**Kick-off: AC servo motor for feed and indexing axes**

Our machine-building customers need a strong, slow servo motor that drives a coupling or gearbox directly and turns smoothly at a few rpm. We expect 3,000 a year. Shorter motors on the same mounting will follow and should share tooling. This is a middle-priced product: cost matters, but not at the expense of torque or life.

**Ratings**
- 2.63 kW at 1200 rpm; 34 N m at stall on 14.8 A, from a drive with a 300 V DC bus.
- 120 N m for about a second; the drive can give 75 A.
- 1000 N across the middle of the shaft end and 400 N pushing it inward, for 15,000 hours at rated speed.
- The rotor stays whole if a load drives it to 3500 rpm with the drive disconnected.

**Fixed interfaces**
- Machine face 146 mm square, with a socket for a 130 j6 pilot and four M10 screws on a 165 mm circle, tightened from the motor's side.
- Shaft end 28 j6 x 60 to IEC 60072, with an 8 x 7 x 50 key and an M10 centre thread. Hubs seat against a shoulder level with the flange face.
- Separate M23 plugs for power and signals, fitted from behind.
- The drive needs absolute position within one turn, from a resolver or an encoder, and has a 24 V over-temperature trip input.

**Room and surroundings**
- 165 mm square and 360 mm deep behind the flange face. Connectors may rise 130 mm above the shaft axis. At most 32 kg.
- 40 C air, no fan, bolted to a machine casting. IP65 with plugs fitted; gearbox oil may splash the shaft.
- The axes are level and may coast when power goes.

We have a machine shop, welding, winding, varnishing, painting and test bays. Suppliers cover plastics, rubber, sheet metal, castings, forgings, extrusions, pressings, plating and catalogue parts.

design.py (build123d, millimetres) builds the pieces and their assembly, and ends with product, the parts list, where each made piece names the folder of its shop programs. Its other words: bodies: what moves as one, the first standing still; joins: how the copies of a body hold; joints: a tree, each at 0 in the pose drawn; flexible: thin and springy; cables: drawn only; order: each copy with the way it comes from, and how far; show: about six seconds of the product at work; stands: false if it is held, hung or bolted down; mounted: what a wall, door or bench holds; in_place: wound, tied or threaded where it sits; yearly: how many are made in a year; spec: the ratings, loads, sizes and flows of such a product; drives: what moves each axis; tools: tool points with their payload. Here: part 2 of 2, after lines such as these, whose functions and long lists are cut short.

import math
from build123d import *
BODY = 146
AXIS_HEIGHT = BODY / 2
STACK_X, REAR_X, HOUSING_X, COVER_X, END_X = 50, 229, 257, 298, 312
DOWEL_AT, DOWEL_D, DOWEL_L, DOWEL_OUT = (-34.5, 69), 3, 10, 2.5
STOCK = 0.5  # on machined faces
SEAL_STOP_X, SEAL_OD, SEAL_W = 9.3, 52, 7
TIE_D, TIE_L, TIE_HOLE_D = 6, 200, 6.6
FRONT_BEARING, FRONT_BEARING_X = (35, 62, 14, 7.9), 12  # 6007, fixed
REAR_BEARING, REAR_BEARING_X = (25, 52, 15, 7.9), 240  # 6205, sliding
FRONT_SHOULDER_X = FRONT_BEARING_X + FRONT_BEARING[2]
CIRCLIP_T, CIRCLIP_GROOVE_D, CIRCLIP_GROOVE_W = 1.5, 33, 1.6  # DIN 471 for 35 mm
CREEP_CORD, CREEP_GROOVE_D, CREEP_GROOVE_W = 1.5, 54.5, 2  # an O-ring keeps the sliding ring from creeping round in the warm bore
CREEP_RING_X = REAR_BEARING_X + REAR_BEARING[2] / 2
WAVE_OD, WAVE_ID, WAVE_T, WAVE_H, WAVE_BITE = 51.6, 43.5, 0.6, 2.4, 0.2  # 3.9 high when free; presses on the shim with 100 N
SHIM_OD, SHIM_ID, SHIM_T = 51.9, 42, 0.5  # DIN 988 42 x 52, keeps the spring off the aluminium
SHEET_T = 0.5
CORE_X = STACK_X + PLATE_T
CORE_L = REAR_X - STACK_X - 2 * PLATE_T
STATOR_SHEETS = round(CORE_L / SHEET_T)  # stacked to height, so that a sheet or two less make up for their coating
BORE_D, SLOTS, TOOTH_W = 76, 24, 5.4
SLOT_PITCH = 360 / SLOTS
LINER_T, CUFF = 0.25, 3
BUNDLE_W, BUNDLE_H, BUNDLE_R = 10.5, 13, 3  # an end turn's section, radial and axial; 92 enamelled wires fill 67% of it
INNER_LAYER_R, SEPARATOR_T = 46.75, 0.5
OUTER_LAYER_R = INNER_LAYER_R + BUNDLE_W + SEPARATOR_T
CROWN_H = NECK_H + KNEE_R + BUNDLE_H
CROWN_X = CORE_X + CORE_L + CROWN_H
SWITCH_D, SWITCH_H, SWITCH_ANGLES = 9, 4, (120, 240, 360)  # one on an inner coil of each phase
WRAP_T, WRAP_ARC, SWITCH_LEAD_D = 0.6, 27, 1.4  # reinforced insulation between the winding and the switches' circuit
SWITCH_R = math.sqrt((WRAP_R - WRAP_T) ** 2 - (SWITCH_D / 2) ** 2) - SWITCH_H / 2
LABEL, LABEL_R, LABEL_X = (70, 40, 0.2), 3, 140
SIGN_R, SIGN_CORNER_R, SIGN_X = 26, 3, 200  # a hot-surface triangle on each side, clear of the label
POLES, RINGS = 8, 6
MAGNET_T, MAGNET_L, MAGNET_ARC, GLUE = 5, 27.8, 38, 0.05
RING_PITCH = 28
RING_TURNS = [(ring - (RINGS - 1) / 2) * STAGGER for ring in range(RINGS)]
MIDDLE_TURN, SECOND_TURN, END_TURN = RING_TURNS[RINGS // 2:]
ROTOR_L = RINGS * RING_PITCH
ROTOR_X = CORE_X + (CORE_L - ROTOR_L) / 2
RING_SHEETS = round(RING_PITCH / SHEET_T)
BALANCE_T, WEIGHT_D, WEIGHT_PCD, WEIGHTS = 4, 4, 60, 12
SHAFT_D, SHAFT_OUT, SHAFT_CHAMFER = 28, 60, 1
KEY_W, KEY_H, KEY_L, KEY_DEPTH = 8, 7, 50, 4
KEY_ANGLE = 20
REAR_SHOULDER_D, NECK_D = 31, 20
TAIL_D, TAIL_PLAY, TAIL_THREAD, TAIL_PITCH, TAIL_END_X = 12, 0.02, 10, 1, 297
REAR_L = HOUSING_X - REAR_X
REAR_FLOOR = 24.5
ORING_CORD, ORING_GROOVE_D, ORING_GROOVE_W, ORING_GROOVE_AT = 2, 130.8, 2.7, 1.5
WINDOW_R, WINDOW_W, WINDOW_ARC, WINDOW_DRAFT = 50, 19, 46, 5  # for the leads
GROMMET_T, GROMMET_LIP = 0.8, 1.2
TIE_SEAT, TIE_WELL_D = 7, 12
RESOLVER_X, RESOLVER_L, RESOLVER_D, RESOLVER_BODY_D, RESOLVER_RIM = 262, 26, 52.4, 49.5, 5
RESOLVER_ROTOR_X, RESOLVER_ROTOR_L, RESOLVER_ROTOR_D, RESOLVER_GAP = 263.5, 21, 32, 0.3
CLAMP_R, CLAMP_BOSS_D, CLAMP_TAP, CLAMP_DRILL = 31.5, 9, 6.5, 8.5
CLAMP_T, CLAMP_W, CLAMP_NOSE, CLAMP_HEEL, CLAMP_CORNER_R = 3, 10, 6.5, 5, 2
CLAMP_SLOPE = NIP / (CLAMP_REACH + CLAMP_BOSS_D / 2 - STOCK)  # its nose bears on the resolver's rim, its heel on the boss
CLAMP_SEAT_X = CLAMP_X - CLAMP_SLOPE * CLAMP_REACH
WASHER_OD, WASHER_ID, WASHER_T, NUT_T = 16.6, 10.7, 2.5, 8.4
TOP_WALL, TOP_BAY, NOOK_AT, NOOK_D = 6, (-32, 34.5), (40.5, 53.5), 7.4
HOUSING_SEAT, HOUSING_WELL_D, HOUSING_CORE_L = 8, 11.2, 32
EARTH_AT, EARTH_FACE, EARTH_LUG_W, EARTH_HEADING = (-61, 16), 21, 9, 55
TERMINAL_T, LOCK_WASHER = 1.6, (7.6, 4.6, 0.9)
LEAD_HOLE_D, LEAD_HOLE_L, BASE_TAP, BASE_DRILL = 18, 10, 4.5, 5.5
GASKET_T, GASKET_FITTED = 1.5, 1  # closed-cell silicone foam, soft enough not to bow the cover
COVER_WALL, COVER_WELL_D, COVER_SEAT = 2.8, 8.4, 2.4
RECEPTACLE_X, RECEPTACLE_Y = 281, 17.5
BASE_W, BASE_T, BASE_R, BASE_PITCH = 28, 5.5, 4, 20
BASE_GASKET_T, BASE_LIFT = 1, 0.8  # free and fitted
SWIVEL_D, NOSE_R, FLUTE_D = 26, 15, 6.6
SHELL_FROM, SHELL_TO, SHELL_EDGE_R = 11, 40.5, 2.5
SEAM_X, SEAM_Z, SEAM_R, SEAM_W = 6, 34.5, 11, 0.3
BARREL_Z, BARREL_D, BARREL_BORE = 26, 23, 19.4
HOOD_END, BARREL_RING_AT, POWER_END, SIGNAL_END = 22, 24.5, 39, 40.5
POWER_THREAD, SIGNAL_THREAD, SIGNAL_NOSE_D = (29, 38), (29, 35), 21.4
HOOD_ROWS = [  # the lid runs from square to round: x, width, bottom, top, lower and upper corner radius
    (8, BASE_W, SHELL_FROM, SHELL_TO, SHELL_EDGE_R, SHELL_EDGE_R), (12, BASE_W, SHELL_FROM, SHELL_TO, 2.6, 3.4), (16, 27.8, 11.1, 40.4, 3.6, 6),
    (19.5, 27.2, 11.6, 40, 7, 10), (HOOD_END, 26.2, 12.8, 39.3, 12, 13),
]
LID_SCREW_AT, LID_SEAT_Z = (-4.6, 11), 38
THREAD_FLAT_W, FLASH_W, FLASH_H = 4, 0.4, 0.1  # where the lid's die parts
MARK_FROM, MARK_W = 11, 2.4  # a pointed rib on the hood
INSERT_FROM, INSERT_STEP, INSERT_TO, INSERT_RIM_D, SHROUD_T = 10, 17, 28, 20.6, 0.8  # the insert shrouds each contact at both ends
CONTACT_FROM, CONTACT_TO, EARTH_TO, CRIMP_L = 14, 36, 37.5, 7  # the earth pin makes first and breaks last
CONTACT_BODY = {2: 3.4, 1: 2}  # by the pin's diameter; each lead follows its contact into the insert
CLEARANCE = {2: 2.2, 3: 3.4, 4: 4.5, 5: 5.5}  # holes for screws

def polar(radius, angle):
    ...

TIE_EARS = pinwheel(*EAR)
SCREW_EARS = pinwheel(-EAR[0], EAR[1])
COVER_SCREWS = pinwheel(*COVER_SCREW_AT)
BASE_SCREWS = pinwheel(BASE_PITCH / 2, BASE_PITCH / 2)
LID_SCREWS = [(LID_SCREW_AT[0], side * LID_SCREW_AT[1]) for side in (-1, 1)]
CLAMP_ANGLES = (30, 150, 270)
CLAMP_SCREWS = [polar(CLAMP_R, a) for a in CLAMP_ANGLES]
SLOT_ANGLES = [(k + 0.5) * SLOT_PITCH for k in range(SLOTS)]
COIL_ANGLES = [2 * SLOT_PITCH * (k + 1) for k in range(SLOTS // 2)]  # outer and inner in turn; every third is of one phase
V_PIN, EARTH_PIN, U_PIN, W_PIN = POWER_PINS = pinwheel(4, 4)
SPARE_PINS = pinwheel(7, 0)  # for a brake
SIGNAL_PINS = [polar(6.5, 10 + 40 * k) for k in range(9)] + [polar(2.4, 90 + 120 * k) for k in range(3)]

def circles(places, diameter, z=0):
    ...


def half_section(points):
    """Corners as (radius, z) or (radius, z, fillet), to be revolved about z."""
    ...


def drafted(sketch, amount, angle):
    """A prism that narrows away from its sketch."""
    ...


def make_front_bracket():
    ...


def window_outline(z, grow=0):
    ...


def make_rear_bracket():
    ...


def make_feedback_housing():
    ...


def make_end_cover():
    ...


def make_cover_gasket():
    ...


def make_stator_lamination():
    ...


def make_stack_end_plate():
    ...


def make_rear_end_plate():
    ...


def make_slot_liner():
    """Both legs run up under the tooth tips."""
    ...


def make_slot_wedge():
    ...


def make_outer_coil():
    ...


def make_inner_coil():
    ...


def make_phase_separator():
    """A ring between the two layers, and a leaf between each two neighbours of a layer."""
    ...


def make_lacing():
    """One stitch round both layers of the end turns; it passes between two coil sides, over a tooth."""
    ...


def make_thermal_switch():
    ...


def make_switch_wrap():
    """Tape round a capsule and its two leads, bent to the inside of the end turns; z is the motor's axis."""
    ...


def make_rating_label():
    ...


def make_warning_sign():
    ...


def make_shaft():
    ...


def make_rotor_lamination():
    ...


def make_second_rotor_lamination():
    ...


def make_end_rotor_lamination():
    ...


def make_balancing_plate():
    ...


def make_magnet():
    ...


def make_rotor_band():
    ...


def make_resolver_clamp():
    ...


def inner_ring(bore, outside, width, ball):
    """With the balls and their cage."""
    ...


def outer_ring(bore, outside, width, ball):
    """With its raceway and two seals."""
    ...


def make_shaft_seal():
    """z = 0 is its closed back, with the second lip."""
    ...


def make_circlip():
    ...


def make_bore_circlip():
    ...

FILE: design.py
def make_wave_spring():
    wave = (WAVE_H + WAVE_BITE - WAVE_T) / 2
    rims = [Edge.make_spline([(*polar(d / 2, a), wave + wave * math.cos(math.radians(3 * a))) for a in range(0, 360, 10)], periodic=True) for d in (WAVE_ID, WAVE_OD)]
    with BuildPart() as spring:
        extrude(Face.make_surface_from_curves(*rims), WAVE_T, dir=(0, 0, 1))
    return spring.part


def washer(outside, bore, thickness):
    with BuildPart() as ring:
        with BuildSketch():
            Circle(outside / 2)
            Circle(bore / 2, mode=Mode.SUBTRACT)
        extrude(amount=thickness)
    return ring.part


def o_ring(bore, cord):
    with BuildPart() as ring:
        Torus((bore + cord) / 2, cord / 2)
    return ring.part


def make_window_grommet():
    back = REAR_L + STOCK
    with BuildPart() as strip:
        add(drafted(window_outline(back), REAR_FLOOR - back, WINDOW_DRAFT))
        extrude(window_outline(back, GROMMET_LIP), GROMMET_T)
        extrude(window_outline(REAR_FLOOR, GROMMET_LIP), -GROMMET_T)
        extrude(window_outline(REAR_FLOOR, -GROMMET_LIP), REAR_L, both=True, mode=Mode.SUBTRACT)
    return strip.part


def make_lock_washer():
    """Pressed flat."""
    with BuildPart() as ring:
        add(washer(*LOCK_WASHER))
        Box(0.3, LOCK_WASHER[0], 3 * LOCK_WASHER[2], align=(Align.CENTER, Align.MAX, Align.CENTER), mode=Mode.SUBTRACT)
    return ring.part


def make_key():
    with BuildPart() as key:
        with BuildSketch():
            SlotOverall(KEY_L, KEY_W)
        extrude(amount=KEY_H)
        chamfer(key.edges().group_by(Axis.Z)[0] + key.edges().group_by(Axis.Z)[-1], 0.3)
    return key.part


def make_dowel():
    with BuildPart() as pin:
        extrude(circles([(0, 0)], DOWEL_D), DOWEL_L)
        chamfer(pin.edges().filter_by(GeomType.CIRCLE), 0.35)
    return pin.part


def cap_screw(d, length):
    head, socket = {4: (7, 3), 5: (8.5, 4), 6: (10, 5)}[d]
    with BuildPart() as screw:
        revolve(half_section([(0, -length), (0.4 * d, -length), (d / 2, 0.1 * d - length), (d / 2, 0), (head / 2, 0), (head / 2, 0.9 * d), (head / 2 - 0.1 * d, d), (0, d)]))
        with BuildSketch(Plane.XY.offset(d)):
            RegularPolygon(socket / 2, 6, major_radius=False)
        extrude(amount=-0.55 * d, mode=Mode.SUBTRACT)
    return screw.part


def pan_screw(d, length):
    head, high = {2: (4, 1.6), 3: (5.6, 2.4), 4: (8, 3.1)}[d]
    with BuildPart() as screw:
        revolve(half_section([(0, -length), (0.38 * d, -length), (d / 2, 0.12 * d - length), (d / 2, 0), (head / 2, 0), (head / 2, high, 0.55 * high), (0, high)]))
        with BuildSketch(Plane.XY.offset(high)):
            Rectangle(d, 0.22 * d)
            Rectangle(0.22 * d, d)
        extrude(amount=-0.6 * high, mode=Mode.SUBTRACT)
    return screw.part


def make_resolver_nut():
    with BuildPart() as nut:
        with BuildSketch():
            RegularPolygon(8, 6, major_radius=False)
            Circle(TAIL_THREAD / 2, mode=Mode.SUBTRACT)
        extrude(amount=NUT_T)
        revolve(half_section([(0, 0), (8, 0), (9.7, 1), (9.7, NUT_T - 1), (8, NUT_T), (0, NUT_T)]), mode=Mode.INTERSECT)
    return nut.part


def make_resolver_stator():
    """Case with its clamping rim, wound core and the fixed half of the rotary transformer."""
    rim, case, core = RESOLVER_D / 2, RESOLVER_BODY_D / 2, RESOLVER_ROTOR_D / 2 + RESOLVER_GAP
    with BuildPart() as stator:
        revolve(half_section([
            (case - 1, 0), (rim - 0.3, 0), (rim, 0.3), (rim, RESOLVER_RIM), (case, RESOLVER_RIM), (case, RESOLVER_L), (core + 2, RESOLVER_L), (core + 2, 22.5),
            (core, 22.5), (core, 16.5), (case - 1, 16.5), (case - 1, 15), (core + 1, 15, 2), (core + 1, 11), (core, 11), (core, 5), (core + 1, 5), (core + 1, 1, 2), (case - 1, 1),
        ]))
    return stator.part


def make_resolver_rotor():
    """Sleeve, wound core and the turning half of the rotary transformer."""
    bore, core, sleeve = TAIL_D / 2, RESOLVER_ROTOR_D / 2, NECK_D / 2 - 1
    with BuildPart() as rotor:
        revolve(half_section([
            (bore + 0.5, 0), (sleeve, 0), (sleeve, 0.5), (core - 1, 0.5, 2), (core - 1, 3.5), (core, 3.5), (core, 9.5), (core - 1, 9.5), (core - 1, 12.5, 2),
            (sleeve, 12.5), (sleeve, 15), (core, 15), (core, RESOLVER_ROTOR_L), (bore, RESOLVER_ROTOR_L), (bore, 0.5),
        ]))
    return rotor.part


def make_earth_terminal():
    with BuildPart() as lug:
        with BuildSketch():
            Circle(4)
            Rectangle(4, 8, align=(Align.MIN, Align.CENTER))
            Circle(2.15, mode=Mode.SUBTRACT)
        extrude(amount=TERMINAL_T)
        with BuildSketch(Plane.YZ.offset(4)):
            with Locations((0, TERMINAL_T / 2)):
                RectangleRounded(8, TERMINAL_T, 0.3)
        with BuildSketch(Plane.YZ.offset(7)):
            with Locations((0, 2.1)):
                RectangleRounded(4.2, 4.2, 2)
        loft()
        extrude(Plane.YZ * circles([(0, 2.1)], 4.2, 7), 7)
        extrude(Plane.YZ * circles([(0, 2.1)], 2.6, 7), 7, mode=Mode.SUBTRACT)
    return lug.part


def receptacle_shell():
    """Elbow and lid as one hollow body, which the seam divides."""
    with BuildPart() as shell:
        with BuildSketch(Plane.XY.offset(SHELL_FROM)) as plan:
            Circle(NOSE_R)
            Rectangle(2 * NOSE_R, 2 * NOSE_R, align=(Align.MIN, Align.CENTER))
            Rectangle(4 * NOSE_R, BASE_W, mode=Mode.INTERSECT)
            fillet([v for v in plan.vertices() if v.X < 0 and abs(v.Y) > 1], 8)
        extrude(amount=SHELL_TO - SHELL_FROM)
        fillet([e for e in shell.edges().group_by(Axis.Z)[0] + shell.edges().group_by(Axis.Z)[-1] if e.center().X < NOSE_R - 1], SHELL_EDGE_R)
        split(bisect_by=Plane.YZ.offset(HOOD_ROWS[0][0]), keep=Keep.BOTTOM)
        for x, width, low, top, low_r, top_r in HOOD_ROWS:
            with BuildSketch(Plane.YZ.offset(x)) as row:
                with Locations((0, low)):
                    Rectangle(width, top - low, align=(Align.CENTER, Align.MIN))
                fillet(row.vertices().group_by(Axis.Y)[0], low_r)
                fillet(row.vertices().group_by(Axis.Y)[-1], top_r)
        loft()
        with BuildSketch(Plane.XY.offset(BARREL_Z - 10)):  # room for the leads
            with Locations((3.25, 0)):
                RectangleRounded(LEAD_HOLE_D + 6.5, LEAD_HOLE_D - 0.4, 7)
        extrude(amount=20.5, mode=Mode.SUBTRACT)
        extrude(circles([(0, 0)], LEAD_HOLE_D - 1), BARREL_Z, mode=Mode.SUBTRACT)
    return shell.part


def seam_outline(gap):
    """Seen from the side, what belongs to the elbow, grown by gap."""
    with BuildSketch(Plane.XZ) as sketch:
        Polygon((-20, 0), (SEAM_X + gap, 0), (SEAM_X + gap, SEAM_Z), (-8, SEAM_Z), (-12, SEAM_Z + 3), (-20, SEAM_Z + 3), align=None)
        fillet(sketch.vertices().sort_by_distance((SEAM_X, SEAM_Z, 0))[0], SEAM_R)
    return sketch.sketch


def make_receptacle_elbow():
    with BuildPart() as elbow:
        add(receptacle_shell())
        extrude(seam_outline(0), BASE_W, both=True, mode=Mode.INTERSECT)
        with BuildSketch():
            RectangleRounded(BASE_W, BASE_W, BASE_R)
        extrude(amount=BASE_T)
        fillet(elbow.edges().filter_by_position(Axis.Z, BASE_T, BASE_T), 0.6)
        ring = SWIVEL_D / 2
        revolve(half_section([(0, BASE_T), (ring + 0.3, BASE_T), (ring - 1, BASE_T + 2.5), (ring - 1, BASE_T + 3), (ring - 0.2, BASE_T + 3), (ring - 0.2, SHELL_FROM), (0, SHELL_FROM)]))
        extrude(circles([(0, 0)], LEAD_HOLE_D - 1), SHELL_FROM, mode=Mode.SUBTRACT)
        extrude(circles(BASE_SCREWS, FLUTE_D, BASE_T), SHELL_TO, mode=Mode.SUBTRACT)  # flutes let the driver reach the screws
        extrude(circles(BASE_SCREWS, 3.2), BASE_T, mode=Mode.SUBTRACT)
        extrude(circles(LID_SCREWS, 2, SHELL_TO), -14, mode=Mode.SUBTRACT)
    return elbow.part


def receptacle_lid(thread, nose_d, end):
    """The lid carries the barrel with its O-ring groove."""
    r, barrel = BARREL_D / 2, Plane.YZ.shift_origin((0, 0, BARREL_Z))
    crests = [p for x in range(*thread) for p in ((r, x + 0.1), (r - 0.55, x + 0.5), (r, x + 0.9))]
    with BuildPart() as lid:
        add(receptacle_shell())
        extrude(seam_outline(SEAM_W), BASE_W, both=True, mode=Mode.SUBTRACT)
        revolve(barrel * half_section([
            (0, HOOD_END), (r + 1, HOOD_END), (r + 1, BARREL_RING_AT - 0.9), (r - 0.5, BARREL_RING_AT - 0.9), (r - 0.5, BARREL_RING_AT + 0.9), (r, BARREL_RING_AT + 0.9),
            *crests, (nose_d / 2, thread[1] + 0.4), (nose_d / 2, end - 0.4), (nose_d / 2 - 0.4, end), (0, end),
        ]), Axis(barrel.origin, barrel.z_dir))
        # The die parts along both sides: flats on the thread, and a fine line on the hood
        flat = math.sqrt(r ** 2 - (THREAD_FLAT_W / 2) ** 2)
        with BuildSketch(barrel.offset(thread[0])):
            Rectangle(2 * flat, THREAD_FLAT_W - 0.2)
        extrude(amount=thread[1] - thread[0])
        with BuildSketch(barrel.offset(thread[0] - 1)):
            with GridLocations(2 * flat + 1, 0, 2, 1):
                Rectangle(1, 2 * THREAD_FLAT_W)
        extrude(amount=end, mode=Mode.SUBTRACT)
        with BuildSketch(Plane.XY.offset(BARREL_Z)):
            with BuildLine():
                side = [(SEAM_X + SEAM_W, BASE_W / 2 + FLASH_H), *[(x, width / 2 + FLASH_H) for x, width, *_ in HOOD_ROWS[1:-1]]]
                Polyline(*side, *[(x, -y) for x, y in side[::-1]], close=True)
            make_face()
        extrude(amount=FLASH_W / 2, both=True)
        with BuildSketch(Plane.XY.offset(SHELL_TO + FLASH_H)):
            Polygon((MARK_FROM, 0), (HOOD_END - 0.5, -MARK_W / 2), (HOOD_END - 0.5, MARK_W / 2), align=None)
        extrude(amount=-SHELL_EDGE_R)
        extrude(circles([p for p in BASE_SCREWS if p[0] > 0], FLUTE_D), SHELL_FROM + 1, mode=Mode.SUBTRACT)  # reliefs over the rear screws
        # The insert goes in from the open side, up to a step
        extrude(barrel * circles([(0, 0)], BARREL_BORE), end, mode=Mode.SUBTRACT)
        extrude(barrel * circles([(0, 0)], INSERT_RIM_D, -NOSE_R), NOSE_R + INSERT_STEP, mode=Mode.SUBTRACT)
        with BuildSketch(Plane.XY.offset(LID_SEAT_Z)):
            with Locations(*[(x, y + math.copysign(2, y)) for x, y in LID_SCREWS]):
                RectangleRounded(6.6, 10, 2.8)  # pockets for the screws
            with PolarLocations(NOSE_R - 1.6, 4, 138, 84, endpoint=True):
                RectangleRounded(5, 3, 0.8)  # notches round the nose
        extrude(amount=SHELL_TO, mode=Mode.SUBTRACT)
        extrude(circles(LID_SCREWS, CLEARANCE[2]), SHELL_TO, mode=Mode.SUBTRACT)
    return lid.part


def make_power_lid():
    return receptacle_lid(POWER_THREAD, BARREL_D - 0.8, POWER_END)


def make_signal_lid():
    return receptacle_lid(SIGNAL_THREAD, SIGNAL_NOSE_D, SIGNAL_END)


def contact_insert(thick_pins, thin_pins):
    """z = 0 is the side that the leads come from."""
    face = INSERT_TO - INSERT_FROM
    with BuildPart() as insert:
        extrude(circles([(0, 0)], INSERT_RIM_D), INSERT_STEP - INSERT_FROM)
        extrude(circles([(0, 0)], BARREL_BORE), EARTH_TO - INSERT_FROM)
        with BuildSketch(Plane.XY.offset(face)):
            Circle(BARREL_BORE / 2 - SHROUD_T)
            with Locations((0, BARREL_BORE / 2)):
                Rectangle(2, 3, mode=Mode.SUBTRACT)  # keys the plug
        extrude(amount=EARTH_TO - INSERT_TO, mode=Mode.SUBTRACT)
        for pins, d in ((thick_pins, 2), (thin_pins, 1)):
            if pins:
                extrude(circles(pins, CONTACT_BODY[d]), face - 1, mode=Mode.SUBTRACT)
                extrude(circles(pins, d + 0.2), face, mode=Mode.SUBTRACT)
    return insert.part


def contact(d, tip=CONTACT_TO):
    """A crimp pin; z = 0 is the mouth of its crimp barrel."""
    body, length, barrel, wire = INSERT_TO - 1 - CONTACT_FROM, tip - CONTACT_FROM, CONTACT_BODY[d] / 2, 0.55 * d
    with BuildPart() as pin:
        revolve(half_section([(0, CRIMP_L), (wire, CRIMP_L), (wire, 0), (barrel, 0), (barrel, body), (d / 2, body), (d / 2, length, 0.4 * d), (0, length)]))
    return pin.part


def make_receptacle_gasket():
    with BuildPart() as gasket:
        with BuildSketch():
            RectangleRounded(BASE_W - 1, BASE_W - 1, BASE_R - 0.5)
            Circle(LEAD_HOLE_D / 2, mode=Mode.SUBTRACT)
            with Locations(*BASE_SCREWS):
                Circle(1.6, mode=Mode.SUBTRACT)
        extrude(amount=BASE_GASKET_T)
    return gasket.part


# Places in the motor

def at(x, place=(0, 0), turn=0):
    """On or beside the axis, with the piece's z rearward."""
    return Location(Plane.YZ) * Pos(place[0], place[1] + AXIS_HEIGHT, x) * Rot(0, 0, turn)


def on_receptacle(side, x=0, y=0, z=0):
    """Side -1 is the power receptacle, side 1 the feedback one."""
    return Pos(RECEPTACLE_X + x, side * RECEPTACLE_Y + y, BODY + BASE_LIFT + z)


def in_barrel(side, x, place=(0, 0)):
    return on_receptacle(side, x, place[0], BARREL_Z + place[1]) * Location(Plane.YZ)


def sheet_places(turn):
    """The two rings of one kind of rotor sheet; the front ring's lie face down."""
    front, rear = (ROTOR_X + RING_TURNS.index(t) * RING_PITCH for t in (-turn, turn))
    return [*[at(front + (k + 1) * SHEET_T, turn=KEY_ANGLE) * Rot(0, 180, 0) for k in range(RING_SHEETS)], *[at(rear + k * SHEET_T, turn=KEY_ANGLE) for k in range(RING_SHEETS)]]


FLIP = Rot(180, 0, 0)
CORE_MIDDLE_X = CORE_X + CORE_L / 2
END_TURN_XS = (CORE_X - CROWN_H + BUNDLE_H / 2, CROWN_X - BUNDLE_H / 2)
END_TURN_WAYS = list(zip(END_TURN_XS, (FLIP, Location())))
MAGNET_TURNS = [KEY_ANGLE + (pole + 0.5) * 360 / POLES + turn for turn in RING_TURNS for pole in range(POLES)]
MAGNET_PLACES = [at(ROTOR_X + (k // POLES + 0.5) * RING_PITCH - MAGNET_L / 2, turn=turn) for k, turn in enumerate(MAGNET_TURNS)]
SPRING_X = REAR_BEARING_X + REAR_BEARING[2]
NUT_X = RESOLVER_ROTOR_X + RESOLVER_ROTOR_L + WASHER_T
SQUEEZE = (GASKET_T - GASKET_FITTED) / 2

if __name__ == "__main__":
    stator_sheet, balancing_plate, switch, wrap = make_stator_lamination(), make_balancing_plate(), make_thermal_switch(), make_switch_wrap()
    middle_sheet, second_sheet, end_sheet = make_rotor_lamination(), make_second_rotor_lamination(), make_end_rotor_lamination()
    liner, wedge, outer_coil, inner_coil = make_slot_liner(), make_slot_wedge(), make_outer_coil(), make_inner_coil()
    separator, lacing, magnet, dowel, clamp = make_phase_separator(), make_lacing(), make_magnet(), make_dowel(), make_resolver_clamp()
    elbow, receptacle_gasket, barrel_ring, thick_pin, thin_pin = make_receptacle_elbow(), make_receptacle_gasket(), o_ring(22, 1.5), contact(2), contact(1)
    tie_bolt, housing_screw, cover_screw = cap_screw(TIE_D, TIE_L), cap_screw(5, 45), cap_screw(4, 10)
    clamp_screw, base_screw, lid_screw = pan_screw(3, 8), pan_screw(3, 10), pan_screw(2, 8)
    warning_sign = make_warning_sign()
    assembly = Compound(children=[
        at(0) * make_front_bracket(),  # Front bracket-1
        at(REAR_X) * make_rear_bracket(),  # Rear bracket-1
        at(REAR_X) * make_window_grommet(),  # Window grommet-1
        at(HOUSING_X) * make_feedback_housing(),  # Feedback housing-1
        at(COVER_X - SQUEEZE) * make_cover_gasket(),  # Cover gasket-1
        at(COVER_X + GASKET_FITTED) * make_end_cover(),  # End cover-1
        at(CORE_X) * make_stack_end_plate(),  # Stack end plate-1
        at(CORE_X + CORE_L) * make_rear_end_plate(),  # Rear end plate-1
        *[at(CORE_X + k * SHEET_T) * stator_sheet for k in range(STATOR_SHEETS)],  # Stator lamination
        *[at(CORE_X - CUFF, turn=a) * liner for a in SLOT_ANGLES],  # Slot liner
        *[at(CORE_X - CUFF, turn=a) * wedge for a in SLOT_ANGLES],  # Slot wedge
        *[at(CORE_MIDDLE_X, turn=a) * outer_coil for a in COIL_ANGLES[0::2]],  # Outer coil
        *[at(CORE_MIDDLE_X, turn=a) * inner_coil for a in COIL_ANGLES[1::2]],  # Inner coil
        *[at(x) * way * separator for x, way in END_TURN_WAYS],  # Phase separator
        *[at(x, turn=a + SLOT_PITCH) * way * lacing for x, way in END_TURN_WAYS for a in COIL_ANGLES],  # Lacing
        *[at(END_TURN_XS[1], polar(SWITCH_R, a), a) * Rot(0, 90, 0) * switch for a in SWITCH_ANGLES],  # Thermal switch
        *[at(END_TURN_XS[1], turn=a) * wrap for a in SWITCH_ANGLES],  # Switch wrap
        at(LABEL_X, (BODY / 2, 0)) * Rot(0, 90, 0) * make_rating_label(),  # Rating label-1
        *[at(SIGN_X, (side * BODY / 2, 0)) * Rot(0, side * 90, 0) * warning_sign for side in (-1, 1)],  # Warning sign
        at(0, turn=KEY_ANGLE) * make_shaft(),  # Shaft-1
        at(-SHAFT_OUT / 2, polar(SHAFT_D / 2 - KEY_DEPTH, KEY_ANGLE + 90), KEY_ANGLE + 90) * Rot(0, 90, 0) * make_key(),  # Key-1
        *[at(x, turn=KEY_ANGLE) * balancing_plate for x in (ROTOR_X - BALANCE_T, ROTOR_X + ROTOR_L)],  # Balancing plate
        *[place * middle_sheet for place in sheet_places(MIDDLE_TURN)],  # Rotor lamination
        *[place * second_sheet for place in sheet_places(SECOND_TURN)],  # Second rotor lamination
        *[place * end_sheet for place in sheet_places(END_TURN)],  # End rotor lamination
        *[place * magnet for place in MAGNET_PLACES[0::2]],  # North magnet
        *[place * magnet for place in MAGNET_PLACES[1::2]],  # South magnet
        at(ROTOR_X - BALANCE_T) * make_rotor_band(),  # Rotor band-1
        at(FRONT_BEARING_X) * inner_ring(*FRONT_BEARING),  # Front bearing inner ring-1
        at(FRONT_BEARING_X) * outer_ring(*FRONT_BEARING),  # Front bearing outer ring-1
        at(REAR_BEARING_X) * inner_ring(*REAR_BEARING),  # Rear bearing inner ring-1
        at(REAR_BEARING_X) * outer_ring(*REAR_BEARING),  # Rear bearing outer ring-1
        at(FRONT_BEARING_X - CIRCLIP_T) * make_circlip(),  # Circlip-1
        at(FRONT_SHOULDER_X) * make_bore_circlip(),  # Bore circlip-1
        at(SEAL_STOP_X) * FLIP * make_shaft_seal(),  # Shaft seal-1
        at(CREEP_RING_X) * o_ring(REAR_BEARING[1], CREEP_CORD),  # Bearing O-ring-1
        at(SPRING_X) * make_wave_spring(),  # Wave spring-1
        at(SPRING_X + WAVE_H) * washer(SHIM_OD, SHIM_ID, SHIM_T),  # Spring shim-1
        *[at(x, DOWEL_AT) * dowel for x in (STACK_X + DOWEL_OUT - DOWEL_L, REAR_X - DOWEL_OUT, HOUSING_X + DOWEL_OUT - DOWEL_L)],  # Dowel
        *[at(REAR_X + TIE_SEAT, p) * tie_bolt for p in TIE_EARS],  # Tie bolt
        at(HOUSING_X + ORING_GROOVE_AT + ORING_GROOVE_W / 2) * o_ring(ORING_GROOVE_D, ORING_CORD),  # Housing O-ring-1
        *[at(HOUSING_X + HOUSING_SEAT, p) * housing_screw for p in SCREW_EARS],  # Housing screw
        at(RESOLVER_X) * make_resolver_stator(),  # Resolver stator-1
        at(RESOLVER_ROTOR_X) * make_resolver_rotor(),  # Resolver rotor-1
        at(NUT_X - WASHER_T) * washer(WASHER_OD, WASHER_ID, WASHER_T),  # Resolver washer-1
        at(NUT_X) * make_resolver_nut(),  # Resolver nut-1
        *[at(CLAMP_SEAT_X, polar(CLAMP_R, a), a) * Rot(0, math.degrees(CLAMP_SLOPE), 0) * clamp for a in CLAMP_ANGLES],  # Resolver clamp
        *[at(CLAMP_SEAT_X + CLAMP_T + CLAMP_SLOPE * CLEARANCE[3] / 2, p) * clamp_screw for p in CLAMP_SCREWS],  # Clamp screw
        at(HOUSING_X + EARTH_FACE, EARTH_AT, EARTH_HEADING) * make_earth_terminal(),  # Earth terminal-1
        at(HOUSING_X + EARTH_FACE + TERMINAL_T, EARTH_AT) * make_lock_washer(),  # Earth washer-1
        at(HOUSING_X + EARTH_FACE + TERMINAL_T + LOCK_WASHER[2], EARTH_AT) * pan_screw(4, 8),  # Earth screw-1
        *[on_receptacle(side, z=-(BASE_GASKET_T + BASE_LIFT) / 2) * receptacle_gasket for side in (-1, 1)],  # Receptacle gasket
        *[on_receptacle(side) * elbow for side in (-1, 1)],  # Receptacle elbow
        *[on_receptacle(side, *p, BASE_T) * base_screw for side in (-1, 1) for p in BASE_SCREWS],  # Base screw
        on_receptacle(-1) * make_power_lid(),  # Power lid-1
        on_receptacle(1) * make_signal_lid(),  # Signal lid-1
        *[on_receptacle(side, *p, LID_SEAT_Z) * lid_screw for side in (-1, 1) for p in LID_SCREWS],  # Lid screw
        *[in_barrel(side, BARREL_RING_AT) * barrel_ring for side in (-1, 1)],  # Barrel O-ring
        in_barrel(-1, INSERT_FROM) * contact_insert(POWER_PINS, SPARE_PINS),  # Power insert-1
        in_barrel(1, INSERT_FROM) * contact_insert([], SIGNAL_PINS),  # Signal insert-1
        *[in_barrel(-1, CONTACT_FROM, p) * thick_pin for p in (U_PIN, V_PIN, W_PIN)],  # Power contact
        in_barrel(-1, CONTACT_FROM, EARTH_PIN) * contact(2, EARTH_TO),  # Earth contact-1

        *[in_barrel(side, CONTACT_FROM, p) * thin_pin for side, pins in ((1, SIGNAL_PINS), (-1, SPARE_PINS)) for p in pins],  # Signal contact
        *[at(COVER_X + GASKET_FITTED + COVER_SEAT, p) * cover_screw for p in COVER_SCREWS],  # Cover screw
    ])


def copies(piece, count, first=1):
    return [f"{piece}-{k}" for k in range(first, first + count)]


def chain(names, join):
    return [[a, b, join] for a, b in zip(names, names[1:])]


def put(names, way, travel):
    return {"put": [names] if isinstance(names, str) else names, "from": way, "travel": travel}


def via(x, place, way):
    """A point of a lead: x behind the flange, its place across the axis, and its direction."""
    return ["stator", [x, place[0], AXIS_HEIGHT + place[1]], list(way)]


def rise_x(pin):
    """Where a lead stands in the elbow: the higher its contact, the further forward."""
    return RECEPTACLE_X - 2 - 0.6 * pin[1]


def into_contact(side, pin):
    """Up through the housing's top, round the elbow and through the insert, into a contact."""
    x, y, rise = rise_x(pin), side * RECEPTACLE_Y, BODY / 2 + BASE_LIFT + BARREL_Z + pin[1]
    bend = RECEPTACLE_X + INSERT_FROM - x
    return [
        via(x, (y + 0.8 * pin[0], BODY / 2 - TOP_WALL - 1), UP), via(x, (y + 0.8 * pin[0], rise - bend), UP),
        *[via(RECEPTACLE_X + end, (y + pin[0], rise), REAR) for end in (INSERT_FROM, CONTACT_FROM)],
    ]


def through_window(x, start, place):
    return [via(x, start, REAR), via(HOUSING_X + 2, place, REAR)]


def on_switch_ring(angle, way=1):
    """A point of the switches' lead, which runs round inside the rear end turns."""
    return via(END_TURN_XS[1], polar(SWITCH_R, angle), (0, *polar(way, angle + 90)))


def switch_lead(start, end):
    """Along that ring, from the rim of the capsule at one angle toward another angle."""
    way = math.copysign(1, end - start)
    first = start + way * SWITCH_HALF
    return [on_switch_ring(first + (end - first) * k / 4, way) for k in range(5)]


def coil_link(start, end, radius, finish):
    """A sleeved link that lies on the rear end turns, from the coil at one angle to the coil at another."""
    layer = {a: OUTER_LAYER_R if a % (4 * SLOT_PITCH) else INNER_LAYER_R for a in (start, end)}
    stops = [(start + 2, layer[start], 0.8), (start + SLOT_PITCH, (layer[start] + radius) / 2, 2.8), (end - SLOT_PITCH, (layer[end] + radius) / 2, 2.8), (end - 2, layer[end], 0.8)]
    if end - start > 2 * SLOT_PITCH:
        stops.insert(2, ((start + end) / 2, radius, 2.8))
    else:
        del stops[2]
    return {"d": 3.2, "finish": finish, "through": [via(CROWN_X + lift, polar(r, a), (0, *polar(1, a + 90))) for a, r, lift in stops]}


FRONT, REAR, UP = [-1, 0, 0], [1, 0, 0], [0, 0, 1]
STATOR_STACK = copies("Stator lamination", STATOR_SHEETS)
SHEET_KINDS = ["End rotor lamination", "Second rotor lamination", "Rotor lamination"]
ROTOR_STACK = [name for kinds, first in ((SHEET_KINDS, 1), (SHEET_KINDS[::-1], RING_SHEETS + 1)) for kind in kinds for name in copies(kind, RING_SHEETS, first)]
MAGNETS = [f"{pole} magnet-{k}" for k in range(1, RINGS * POLES // 2 + 1) for pole in ("North", "South")]
COILS = [f"{layer} coil-{k}" for k in range(1, SLOTS // 4 + 1) for layer in ("Outer", "Inner")]
LINERS, WEDGES, STITCHES = copies("Slot liner", SLOTS), copies("Slot wedge", SLOTS), copies("Lacing", SLOTS)
POWER_CONTACTS = [*copies("Power contact", 3), "Earth contact-1", *copies("Signal contact", len(SPARE_PINS), len(SIGNAL_PINS) + 1)]
SIGNAL_CONTACTS = copies("Signal contact", len(SIGNAL_PINS))
SWITCH_HALF = math.degrees(SWITCH_D / 2 / SWITCH_R)
EARTH_WAY = polar(1, EARTH_HEADING)
CAST, SHEET, PLATED = "aluminium A380", "electrical steel M400-50A", "satin nickel"
WIRE = {"bought": "enamelled copper winding wire 1.0 mm, class 200, 4 strands x 23 turns", "material": "copper", "finish": "copper", "grams": 324}
BEARING_6007 = {"bought": "deep groove ball bearing 6007-2RS C3, 35 x 62 x 14", "material": "bearing steel 100Cr6", "finish": "bright steel"}
BEARING_6205 = {"bought": "deep groove ball bearing 6205-2RS C3, 25 x 52 x 15", "material": "bearing steel 100Cr6", "finish": "bright steel"}
RESOLVER = "frameless resolver size 21, 2 poles, 7 V 10 kHz, ratio 0.5, bore 12"


def female(d, pitch, start, end):
    return {"male": False, "d": d, "pitch": pitch, "from": list(start), "to": list(end)}


product = {
    "name": "AC servo motor 2.63 kW, 146 mm flange",
    "yearly": 3000,
    "pieces": {
        "Front bracket": {"folder": "front_bracket", "material": CAST, "finish": "#29282b matt paint"},
        "Rear bracket": {"folder": "rear_bracket", "material": CAST, "finish": "#29282b matt paint"},
        "Feedback housing": {"folder": "feedback_housing", "material": CAST, "finish": "aluminium"},
        "End cover": {"folder": "end_cover", "material": "PBT-GF30 V0", "finish": "#d9d0bc plastic"},
        "Cover gasket": {"folder": "cover_gasket", "material": "foam", "finish": "black foam"},
        "Stack end plate": {"folder": "stack_end_plate", "material": "mild steel S235", "finish": "#29282b matt paint"},
        "Rear end plate": {"folder": "rear_end_plate", "material": "mild steel S235", "finish": "#29282b matt paint"},
        "Stator lamination": {"folder": "stator_lamination", "material": SHEET, "finish": "#29282b matt paint"},  # only the finished stack's outside is painted
        # Liners and wedges are of polyester film faced with fleece, class F
        "Slot liner": {"folder": "slot_liner", "material": "PET", "finish": "white plastic", "flexible": True},
        "Slot wedge": {"folder": "slot_wedge", "material": "PET", "finish": "#e3d7a4 plastic", "flexible": True},
        "Rating label": {"folder": "rating_label", "material": "PET", "finish": "#b9bbbd plastic"},
        "Shaft": {"folder": "shaft", "material": "steel C45", "finish": "polished steel",
                  "threads": [{"male": True, "d": TAIL_THREAD, "pitch": TAIL_PITCH, "from": [0, 0, NUT_X - 1], "to": [0, 0, TAIL_END_X]}]},
        "Rotor lamination": {"folder": "rotor_lamination", "material": SHEET, "finish": "steel"},
        "Second rotor lamination": {"folder": "second_rotor_lamination", "material": SHEET, "finish": "steel"},
        "End rotor lamination": {"folder": "end_rotor_lamination", "material": SHEET, "finish": "steel"},
        "Balancing plate": {"folder": "balancing_plate", "material": "stainless steel 304", "finish": "stainless steel"},
        "Resolver clamp": {"folder": "resolver_clamp", "material": "structural steel S355", "finish": "zinc steel"},
        "Outer coil": WIRE,
        "Inner coil": WIRE,
        "Phase separator": {"bought": "varnished glass cloth tape 0.5 x 13, class H", "material": "fabric", "finish": "#d8b878 fabric", "grams": 4.4},
        "Lacing": {"bought": "polyester lacing cord 1.2 mm", "material": "fabric", "finish": "white fabric", "grams": 0.1},
        "Thermal switch": {"bought": "bimetal winding protector capsule 9 x 4, opens at 140 C, 250 V 2.5 A", "material": "brass", "finish": "brass", "grams": 1.5},
        "Switch wrap": {"bought": "aramid and polyimide insulating tape 0.2, class H, three layers, 4 kV", "material": "fabric", "finish": "#c98a2b fabric", "grams": 0.5},
        "Warning sign": {"bought": "hot-surface warning label ISO 7010 W017, self-adhesive polyester, 40 mm wide, for 150 C", "material": "PET", "finish": "#f5c400 plastic", "grams": 0.23},
        "North magnet": {"bought": "NdFeB arc magnet N40UH, R37 x 5 x 27.8, 38 degrees, north outside", "material": "neodymium", "finish": "nickel", "grams": 23.8},
        "South magnet": {"bought": "NdFeB arc magnet N40UH, R37 x 5 x 27.8, 38 degrees, south outside", "material": "neodymium", "finish": "nickel", "grams": 23.8},
        "Rotor band": {"bought": "resin glass banding tape 0.2 x 20, two layers", "material": "glass fibre", "finish": "#b5a45c plastic", "grams": 31},
        "Key": {"bought": "parallel key DIN6885 A 8 x 7 x 50, steel C45", "material": "steel C45", "finish": "steel", "grams": 21.2},
        "Front bearing inner ring": {**BEARING_6007, "grams": 80},
        "Front bearing outer ring": {**BEARING_6007, "grams": 75},
        "Rear bearing inner ring": {**BEARING_6205, "grams": 60},
        "Rear bearing outer ring": {**BEARING_6205, "grams": 70},
        "Circlip": {"bought": "shaft circlip DIN 471 35 x 1.5, groove 33 x 1.6", "material": "spring steel", "finish": "blackened spring steel", "grams": 4.1, "flexible": True},
        "Bore circlip": {"bought": "bore circlip DIN 472 62 x 2, groove 65 x 2.15", "material": "spring steel", "finish": "blackened spring steel", "grams": 12, "flexible": True},
        # The sprung lip faces outward, against water and gearbox oil; grease between the two lips keeps them wet
        "Shaft seal": {"bought": "rotary shaft seal 35 x 52 x 7, type AS, FKM, grease-packed", "material": "rubber FKM", "finish": "#4a3228 rubber", "grams": 18},
        "Bearing O-ring": {"bought": "ORING 52x1.5", "material": "rubber FKM"},
        "Wave spring": {"bought": "wave spring washer for bearing 6205, 51.6 x 43.5 x 0.6, free height 3.9, 100 N", "material": "spring steel", "finish": "bright steel", "grams": 2.85, "flexible": True},
        "Spring shim": {"bought": "shim ring DIN 988 42 x 52 x 0.5", "material": "spring steel", "finish": "steel", "grams": 2.8},
        "Housing O-ring": {"bought": "ORING 130x2"},
        "Dowel": {"bought": "ISO2338 3x10"},
        "Tie bolt": {"bought": "long socket head cap screw M6 x 200, class 10.9", "material": "alloy steel 42CrMo4", "finish": "blackened steel", "grams": 47,
                     "threads": [{"male": True, "d": TIE_D, "pitch": 1, "from": [0, 0, 24 - TIE_L], "to": [0, 0, -TIE_L]}]},
        "Housing screw": {"bought": "ISO4762 M5x45"},
        "Cover screw": {"bought": "ISO4762 M4x10"},
        "Clamp screw": {"bought": "ISO7045 M3x8"},
        "Earth screw": {"bought": "ISO7045 M4x8"},
        "Base screw": {"bought": "ISO7045 M3x10", "finish": "stainless steel"},
        "Lid screw": {"bought": "ISO7045 M2x8", "finish": "stainless steel"},
        "Earth washer": {"bought": "spring lock washer M4, DIN 127 B, 4.1 x 7.6 x 0.9", "material": "zinc steel", "finish": "zinc steel", "grams": 0.19},
        "Window grommet": {"bought": "edge grommet strip for 4 mm panels, silicone", "material": "silicone", "finish": "black rubber", "grams": 1.3},
        "Resolver washer": {"bought": "wedge-locking washer pair M10, 10.7 x 16.6 x 2.5", "material": "zinc steel", "finish": "zinc steel", "grams": 2.3},
        "Resolver nut": {"bought": "ISO4032 M10x1"},
        "Resolver stator": {"bought": RESOLVER, "material": "steel", "finish": "steel", "grams": 190},
        "Resolver rotor": {"bought": RESOLVER, "material": "steel", "finish": "copper", "grams": 90},
        "Earth terminal": {"bought": "bare ring terminal 2.5 mm2, M4", "material": "copper, tinned", "finish": "tin", "grams": 1.2},
        "Receptacle gasket": {"bought": "flange gasket 27 x 27 x 1 for M23 receptacles", "material": "rubber NBR", "finish": "black rubber", "grams": 0.6},
        "Receptacle elbow": {"bought": "M23 angled receptacle, 28 mm flange with elbow", "material": "zinc", "finish": PLATED, "grams": 58,
                             "threads": [female(2, 0.4, (*p, SEAM_Z), (*p, SHELL_TO - 14)) for p in LID_SCREWS]},
        "Power lid": {"bought": "M23 angled receptacle, lid with M23 x 1 power barrel, IP67", "material": "zinc", "finish": PLATED, "grams": 68},
        "Signal lid": {"bought": "M23 angled receptacle, lid with M23 x 1 signal barrel, IP67", "material": "zinc", "finish": PLATED, "grams": 67},
        "Barrel O-ring": {"bought": "ORING 22x1.5", "finish": "black rubber"},
        "Power insert": {"bought": "M23 power insert, 8 poles, 630 V 30 A", "material": "PA6-GF30 V0", "finish": "black plastic", "grams": 7},
        "Signal insert": {"bought": "M23 signal insert, 12 poles, 160 V 7 A", "material": "PA6-GF30 V0", "finish": "black plastic", "grams": 7},
        "Power contact": {"bought": "crimp pin contact 2 mm, 2.5 mm2, 30 A", "material": "brass", "finish": "gold", "grams": 1},
        "Earth contact": {"bought": "leading crimp pin contact 2 mm, 2.5 mm2, 30 A", "material": "brass", "finish": "gold", "grams": 1},
        "Signal contact": {"bought": "crimp pin contact 1 mm, 0.25 mm2, 7 A", "material": "brass", "finish": "gold", "grams": 0.4},
    },
    "bodies": {
        "stator": ["Front bracket-1"],
        "rotor": ["Shaft-1", "Key-1", *copies("Balancing plate", 2), *ROTOR_STACK, *MAGNETS, "Rotor band-1", "Front bearing inner ring-1", "Rear bearing inner ring-1",
                  "Circlip-1", "Resolver rotor-1", "Resolver washer-1", "Resolver nut-1"],
    },
    "joints": [{"name": "shaft", "type": "hinge", "on": "stator", "moves": "rotor", "at": [0, 0, AXIS_HEIGHT], "axis": REAR}],
    # 92 turns a phase give 2.33 N m/A with the magnets at 120 C: 34 N m at 14.8 A, and 173 V between lines at 1200 rpm (188 V cold).
    # The teeth saturate, so 136 N m takes 68 A with the magnets at 140 C; their edges then see 615 kA/m, and their knee lies at about 690.
    "drives": [{"joint": "shaft", "by": ["Outer coil-1", "North magnet-1"], "rated": 34, "peak": 136, "speed": 7200, "brake": False}],
    "tools": [{"on": "Shaft-1", "at": [-SHAFT_OUT / 2, 0, AXIS_HEIGHT], "payload_kg": 100}],
    # The screws are set with thread locker, which is not listed
    "joins": [
        # Two laser seams run along the stack from plate to plate, in the roots of the far upper and the near lower channel
        *chain(["Stack end plate-1", *STATOR_STACK, "Rear end plate-1"], "weld"),
        ["Front bracket-1", "Stack end plate-1", "glue"], ["Rear bracket-1", "Rear end plate-1", "glue"],  # anaerobic flange sealant closes both machined joints
        ["Front bearing outer ring-1", "Front bracket-1", "glue"],  # retaining compound: the ring neither creeps nor uses the circlip's play
        *[[name, STATOR_STACK[0], "glue"] for name in LINERS],
        *[[name, slots[(2 * k + side) % SLOTS], "glue"] for k, name in enumerate(COILS) for side in (0, 3) for slots in (LINERS, WEDGES)],
        *[[name, COILS[0], "glue"] for name in copies("Phase separator", 2)],
        *[[name, COILS[k % len(COILS)], "tie"] for k, name in enumerate(STITCHES)],
        *[[f"Switch wrap-{k}", name, "glue"] for k, a in enumerate(SWITCH_ANGLES, 1) for name in (f"Thermal switch-{k}", COILS[COIL_ANGLES.index(a)])],
        ["Rating label-1", STATOR_STACK[STATOR_SHEETS // 2], "glue"],
        *[[name, STATOR_STACK[round((SIGN_X - CORE_X) / SHEET_T)], "glue"] for name in copies("Warning sign", 2)],
        *[[name, "Shaft-1", "press"] for name in ["Key-1", *copies("Balancing plate", 2), *ROTOR_STACK, "Front bearing inner ring-1", "Rear bearing inner ring-1"]],
        *[[name, ROTOR_STACK[k // POLES * RING_SHEETS + RING_SHEETS // 2], "glue"] for k, name in enumerate(MAGNETS)],
        *[["Rotor band-1", name, "glue"] for name in [MAGNETS[0], *copies("Balancing plate", 2)]],  # wound on wet and cured
        ["Circlip-1", "Shaft-1", "snap"], ["Bore circlip-1", "Front bracket-1", "snap"],
        ["Window grommet-1", "Rear bracket-1", "snap"],
        ["Shaft seal-1", "Front bracket-1", "press"],
        ["Dowel-1", "Front bracket-1", "press"], ["Dowel-2", "Rear bracket-1", "press"], ["Dowel-3", "Rear bracket-1", "press"],
        # Inserts and contacts latch in place
        ["Power insert-1", "Power lid-1", "press"], ["Signal insert-1", "Signal lid-1", "press"],
        *[[name, "Power insert-1", "press"] for name in POWER_CONTACTS],
        *[[name, "Signal insert-1", "press"] for name in SIGNAL_CONTACTS],
    ],
    # The drive stands in its own cabinet and feeds all rails through the two receptacles.
    # Motor: three phases from its 300 V DC bus, 14.8 A steady and 68 A for a second or two; 2.5 mm2 leads to the 2 mm contacts of the power receptacle.
    # Earth: 2.5 mm2 from the leading contact to a screw of its own in the bare housing. The four housing screws carry it into the rear end plate,
    # the weld seams to every sheet, and the bare rear joint face and the tie bolts to both brackets; no sealed joint is counted on.
    # Resolver: 7 V 10 kHz 50 mA excitation, sine and cosine; three pairs of 0.25 mm2 to the feedback receptacle.
    # Thermal switches: three in series on the drive's 24 V 10 mA trip input; double-insulated leads of 0.25 mm2 to the feedback receptacle.
    # There is no brake, fan, fuse or stop button; the drive limits the current, and its safe torque off stops the motor.
    # The lacing also ties the leads to the end turns, and each resolver pair is twisted
    "cables": [
        {"d": 3.2, "finish": "brown plastic", "through": [*through_window(CROWN_X, polar(INNER_LAYER_R, 111), polar(INNER_LAYER_R, 111)), *into_contact(-1, U_PIN)]},  # U
        {"d": 3.2, "finish": "black plastic", "through": [*through_window(CROWN_X, polar(OUTER_LAYER_R - 2, 97), polar(OUTER_LAYER_R - 4, 98)), *into_contact(-1, V_PIN)]},  # V
        {"d": 3.2, "finish": "grey plastic", "through": [
            *through_window(CROWN_X, polar(INNER_LAYER_R, 69), polar(INNER_LAYER_R, 71)), via(RECEPTACLE_X - 6, (2, 44), (0.6, -0.8, 0.1)), *into_contact(-1, W_PIN)]},  # W
        {"d": 3.2, "finish": "#9bb52a plastic", "through": [
            via(HOUSING_X + EARTH_FACE + 2.1, [c + 14 * w for c, w in zip(EARTH_AT, EARTH_WAY)], (0, *EARTH_WAY)), *into_contact(-1, EARTH_PIN)]},  # earth
        *[{"d": SWITCH_LEAD_D, "finish": "blue plastic", "through": switch_lead(a, b - SWITCH_HALF)} for a, b in zip(SWITCH_ANGLES, SWITCH_ANGLES[1:])],  # from switch to switch
        *[{"d": SWITCH_LEAD_D, "finish": "blue plastic", "through": [
            *switch_lead(start, end), via(CROWN_X + 1, polar(SWITCH_R + 1, out), (1, 0, 0.5)), via(HOUSING_X, polar(WINDOW_R - 5, out), (1, 0, 0.3)), *into_contact(1, pin)]}
          for start, end, out, pin in ((SWITCH_ANGLES[0], 103, 92, SIGNAL_PINS[2]), (SWITCH_ANGLES[-1], 435, 86, SIGNAL_PINS[1]))],  # thermal switches
        *[{"d": 1.2, "finish": f"{colour} plastic", "through": [
            via(rise_x(pin), polar(RESOLVER_BODY_D / 2, 65 - 1.5 * pin[0]), (0, *polar(1, 65 - 1.5 * pin[0]))), *into_contact(1, pin)]}
          for colour, pin in zip(("red", "white", "yellow", "green", "orange", "black"), SIGNAL_PINS[3:])],  # resolver
        *[coil_link(a, a + 90, radius, "#d8b878 fabric") for first, radius in ((120, 45), (90, 59), (60, 52)) for a in (first, first + 90, first + 180)],  # four coils in series to a phase
        *[coil_link(a, a + 30, 52, "black plastic") for a in (330, 360)],  # star point
    ],
    "order": [
        {"put": ["Front bracket-1"]},
        put("Dowel-1", REAR, 15),
        put(["Front bearing inner ring-1", "Front bearing outer ring-1"], REAR, 45),
        put("Bore circlip-1", REAR, 30),
        {"group": "rotor", "steps": [
            {"put": ["Shaft-1"]},
            *[put(name, REAR, 250) for name in ["Balancing plate-1", *ROTOR_STACK, "Balancing plate-2"]],  # the sheets are shrunk on hot, ring by ring
            *[put(name, [0, *polar(1, turn)], 15) for name, turn in zip(MAGNETS, MAGNET_TURNS)],
            {"put": ["Rotor band-1"], "in_place": "wound"},
            put(["Rear bearing inner ring-1", "Rear bearing outer ring-1"], REAR, 65),
        ]},
        put("@rotor", REAR, 125),  # a sleeve through the seal's bore backs the inner ring
        put("Circlip-1", FRONT, 80),
        {"group": "wound stator", "steps": [
            {"put": ["Stack end plate-1"]},
            *[put(name, REAR, 5) for name in [*STATOR_STACK, "Rear end plate-1"]],  # pressed and welded on a mandrel, then machined at both ends
            put(LINERS, REAR, 190),
            {"put": COILS[0::2], "in_place": "wound"},  # wound on formers and drawn in through the slots' mouths
            {"put": copies("Phase separator", 2), "in_place": "wound"},
            {"put": COILS[1::2], "in_place": "wound"},
            put(WEDGES, REAR, 215),
            *[step for k in range(1, len(SWITCH_ANGLES) + 1) for step in (
                {"group": f"wrapped switch {k}", "steps": [{"put": [f"Thermal switch-{k}"]}, {"put": [f"Switch wrap-{k}"], "in_place": "wound"}]},
                put(f"@wrapped switch {k}", REAR, 15))],
            {"put": STITCHES, "in_place": "tied"},
        ]},
        # A jig holds the shaft between its two centre holes and guides the stator on a slide until the tie bolts are tight, so that the magnets cannot pull band and bore together
        put("@wound stator", REAR, 275),
        {"group": "rear end", "steps": [
            {"put": ["Rear bracket-1"]},
            put("Dowel-2", FRONT, 15),
            put("Dowel-3", REAR, 15),
            put("Window grommet-1", REAR, 15),
            put("Spring shim-1", FRONT, 40),
            put("Wave spring-1", FRONT, 40),
            put("Bearing O-ring-1", FRONT, 30),
            put("Housing O-ring-1", REAR, 15),
        ]},
        put("@rear end", REAR, 75),
        put(copies("Tie bolt", 4), REAR, 260),
        put("Feedback housing-1", REAR, 45),
        put(copies("Housing screw", 4), REAR, 60),
        put("Resolver rotor-1", REAR, 40),
        put("Resolver washer-1", REAR, 20),
        put("Resolver nut-1", REAR, 20),
        put("Resolver stator-1", REAR, 45),
        put(copies("Resolver clamp", 3), REAR, 40),
        put(copies("Clamp screw", 3), REAR, 45),
        put("Earth terminal-1", REAR, 30),
        put("Earth washer-1", REAR, 30),
        put("Earth screw-1", REAR, 35),
        put(copies("Receptacle gasket", 2), UP, 10),
        put(copies("Receptacle elbow", 2), UP, 10),
        put(copies("Base screw", 8), UP, 50),
        # The leads come up through the elbows. Each has its contact crimped on in the open, and this latches into the insert from behind; the lid then slides over the insert
        *[step for k, (kind, contacts) in enumerate((("Power", POWER_CONTACTS), ("Signal", SIGNAL_CONTACTS)), 1) for step in (
            {"group": f"{kind} head", "steps": [{"put": [f"{kind} insert-1"]}, put(contacts, FRONT, 30), put(f"{kind} lid-1", REAR, 55), put(f"Barrel O-ring-{k}", REAR, 20)]},
            put(f"@{kind} head", UP, 40))],
        put(copies("Lid screw", 4), UP, 15),
        put("Shaft seal-1", FRONT, 75),
        put("Cover gasket-1", REAR, 30),
        put("End cover-1", REAR, 30),
        put(copies("Cover screw", 4), REAR, 30),
        put("Rating label-1", [0, 1, 0], 10),
        put("Warning sign-1", [0, -1, 0], 10),
        put("Warning sign-2", [0, 1, 0], 10),
        put("Key-1", [0, *polar(1, KEY_ANGLE + 90)], 15),
    ],
    "show": [
        {"move": {"shaft": 90}, "seconds": 0.7}, {"move": {"shaft": 180}, "seconds": 0.7}, {"move": {"shaft": -180}, "seconds": 1.2},
        {"move": {"shaft": 1080}, "seconds": 2.2, "steady": True}, {"move": {"shaft": 720}, "seconds": 1.2},
    ],
    "stands": False,
    "mounted": ["Front bracket-1"],
    # Volts are the drive's DC bus, watts the power at the shaft, and IP65 holds with both plugs fitted
    "spec": {
        "size": [381, 146, 187], "grams": 29000, "volts": 300, "watts": 2630, "ip": 65,
        "mates": [["Front bracket-1", "PCD 165"], ["Shaft-1", "M10"]],
        "loads": [{"joint": "shaft", "newton_metres": 34}, {"on": "Shaft-1", "newtons": 1000, "way": [0, 0, -1], "at": [-SHAFT_OUT / 2, 0, AXIS_HEIGHT]},
                  {"on": "Shaft-1", "newtons": 400, "way": REAR, "at": [-SHAFT_OUT, 0, AXIS_HEIGHT]}],
    },
}
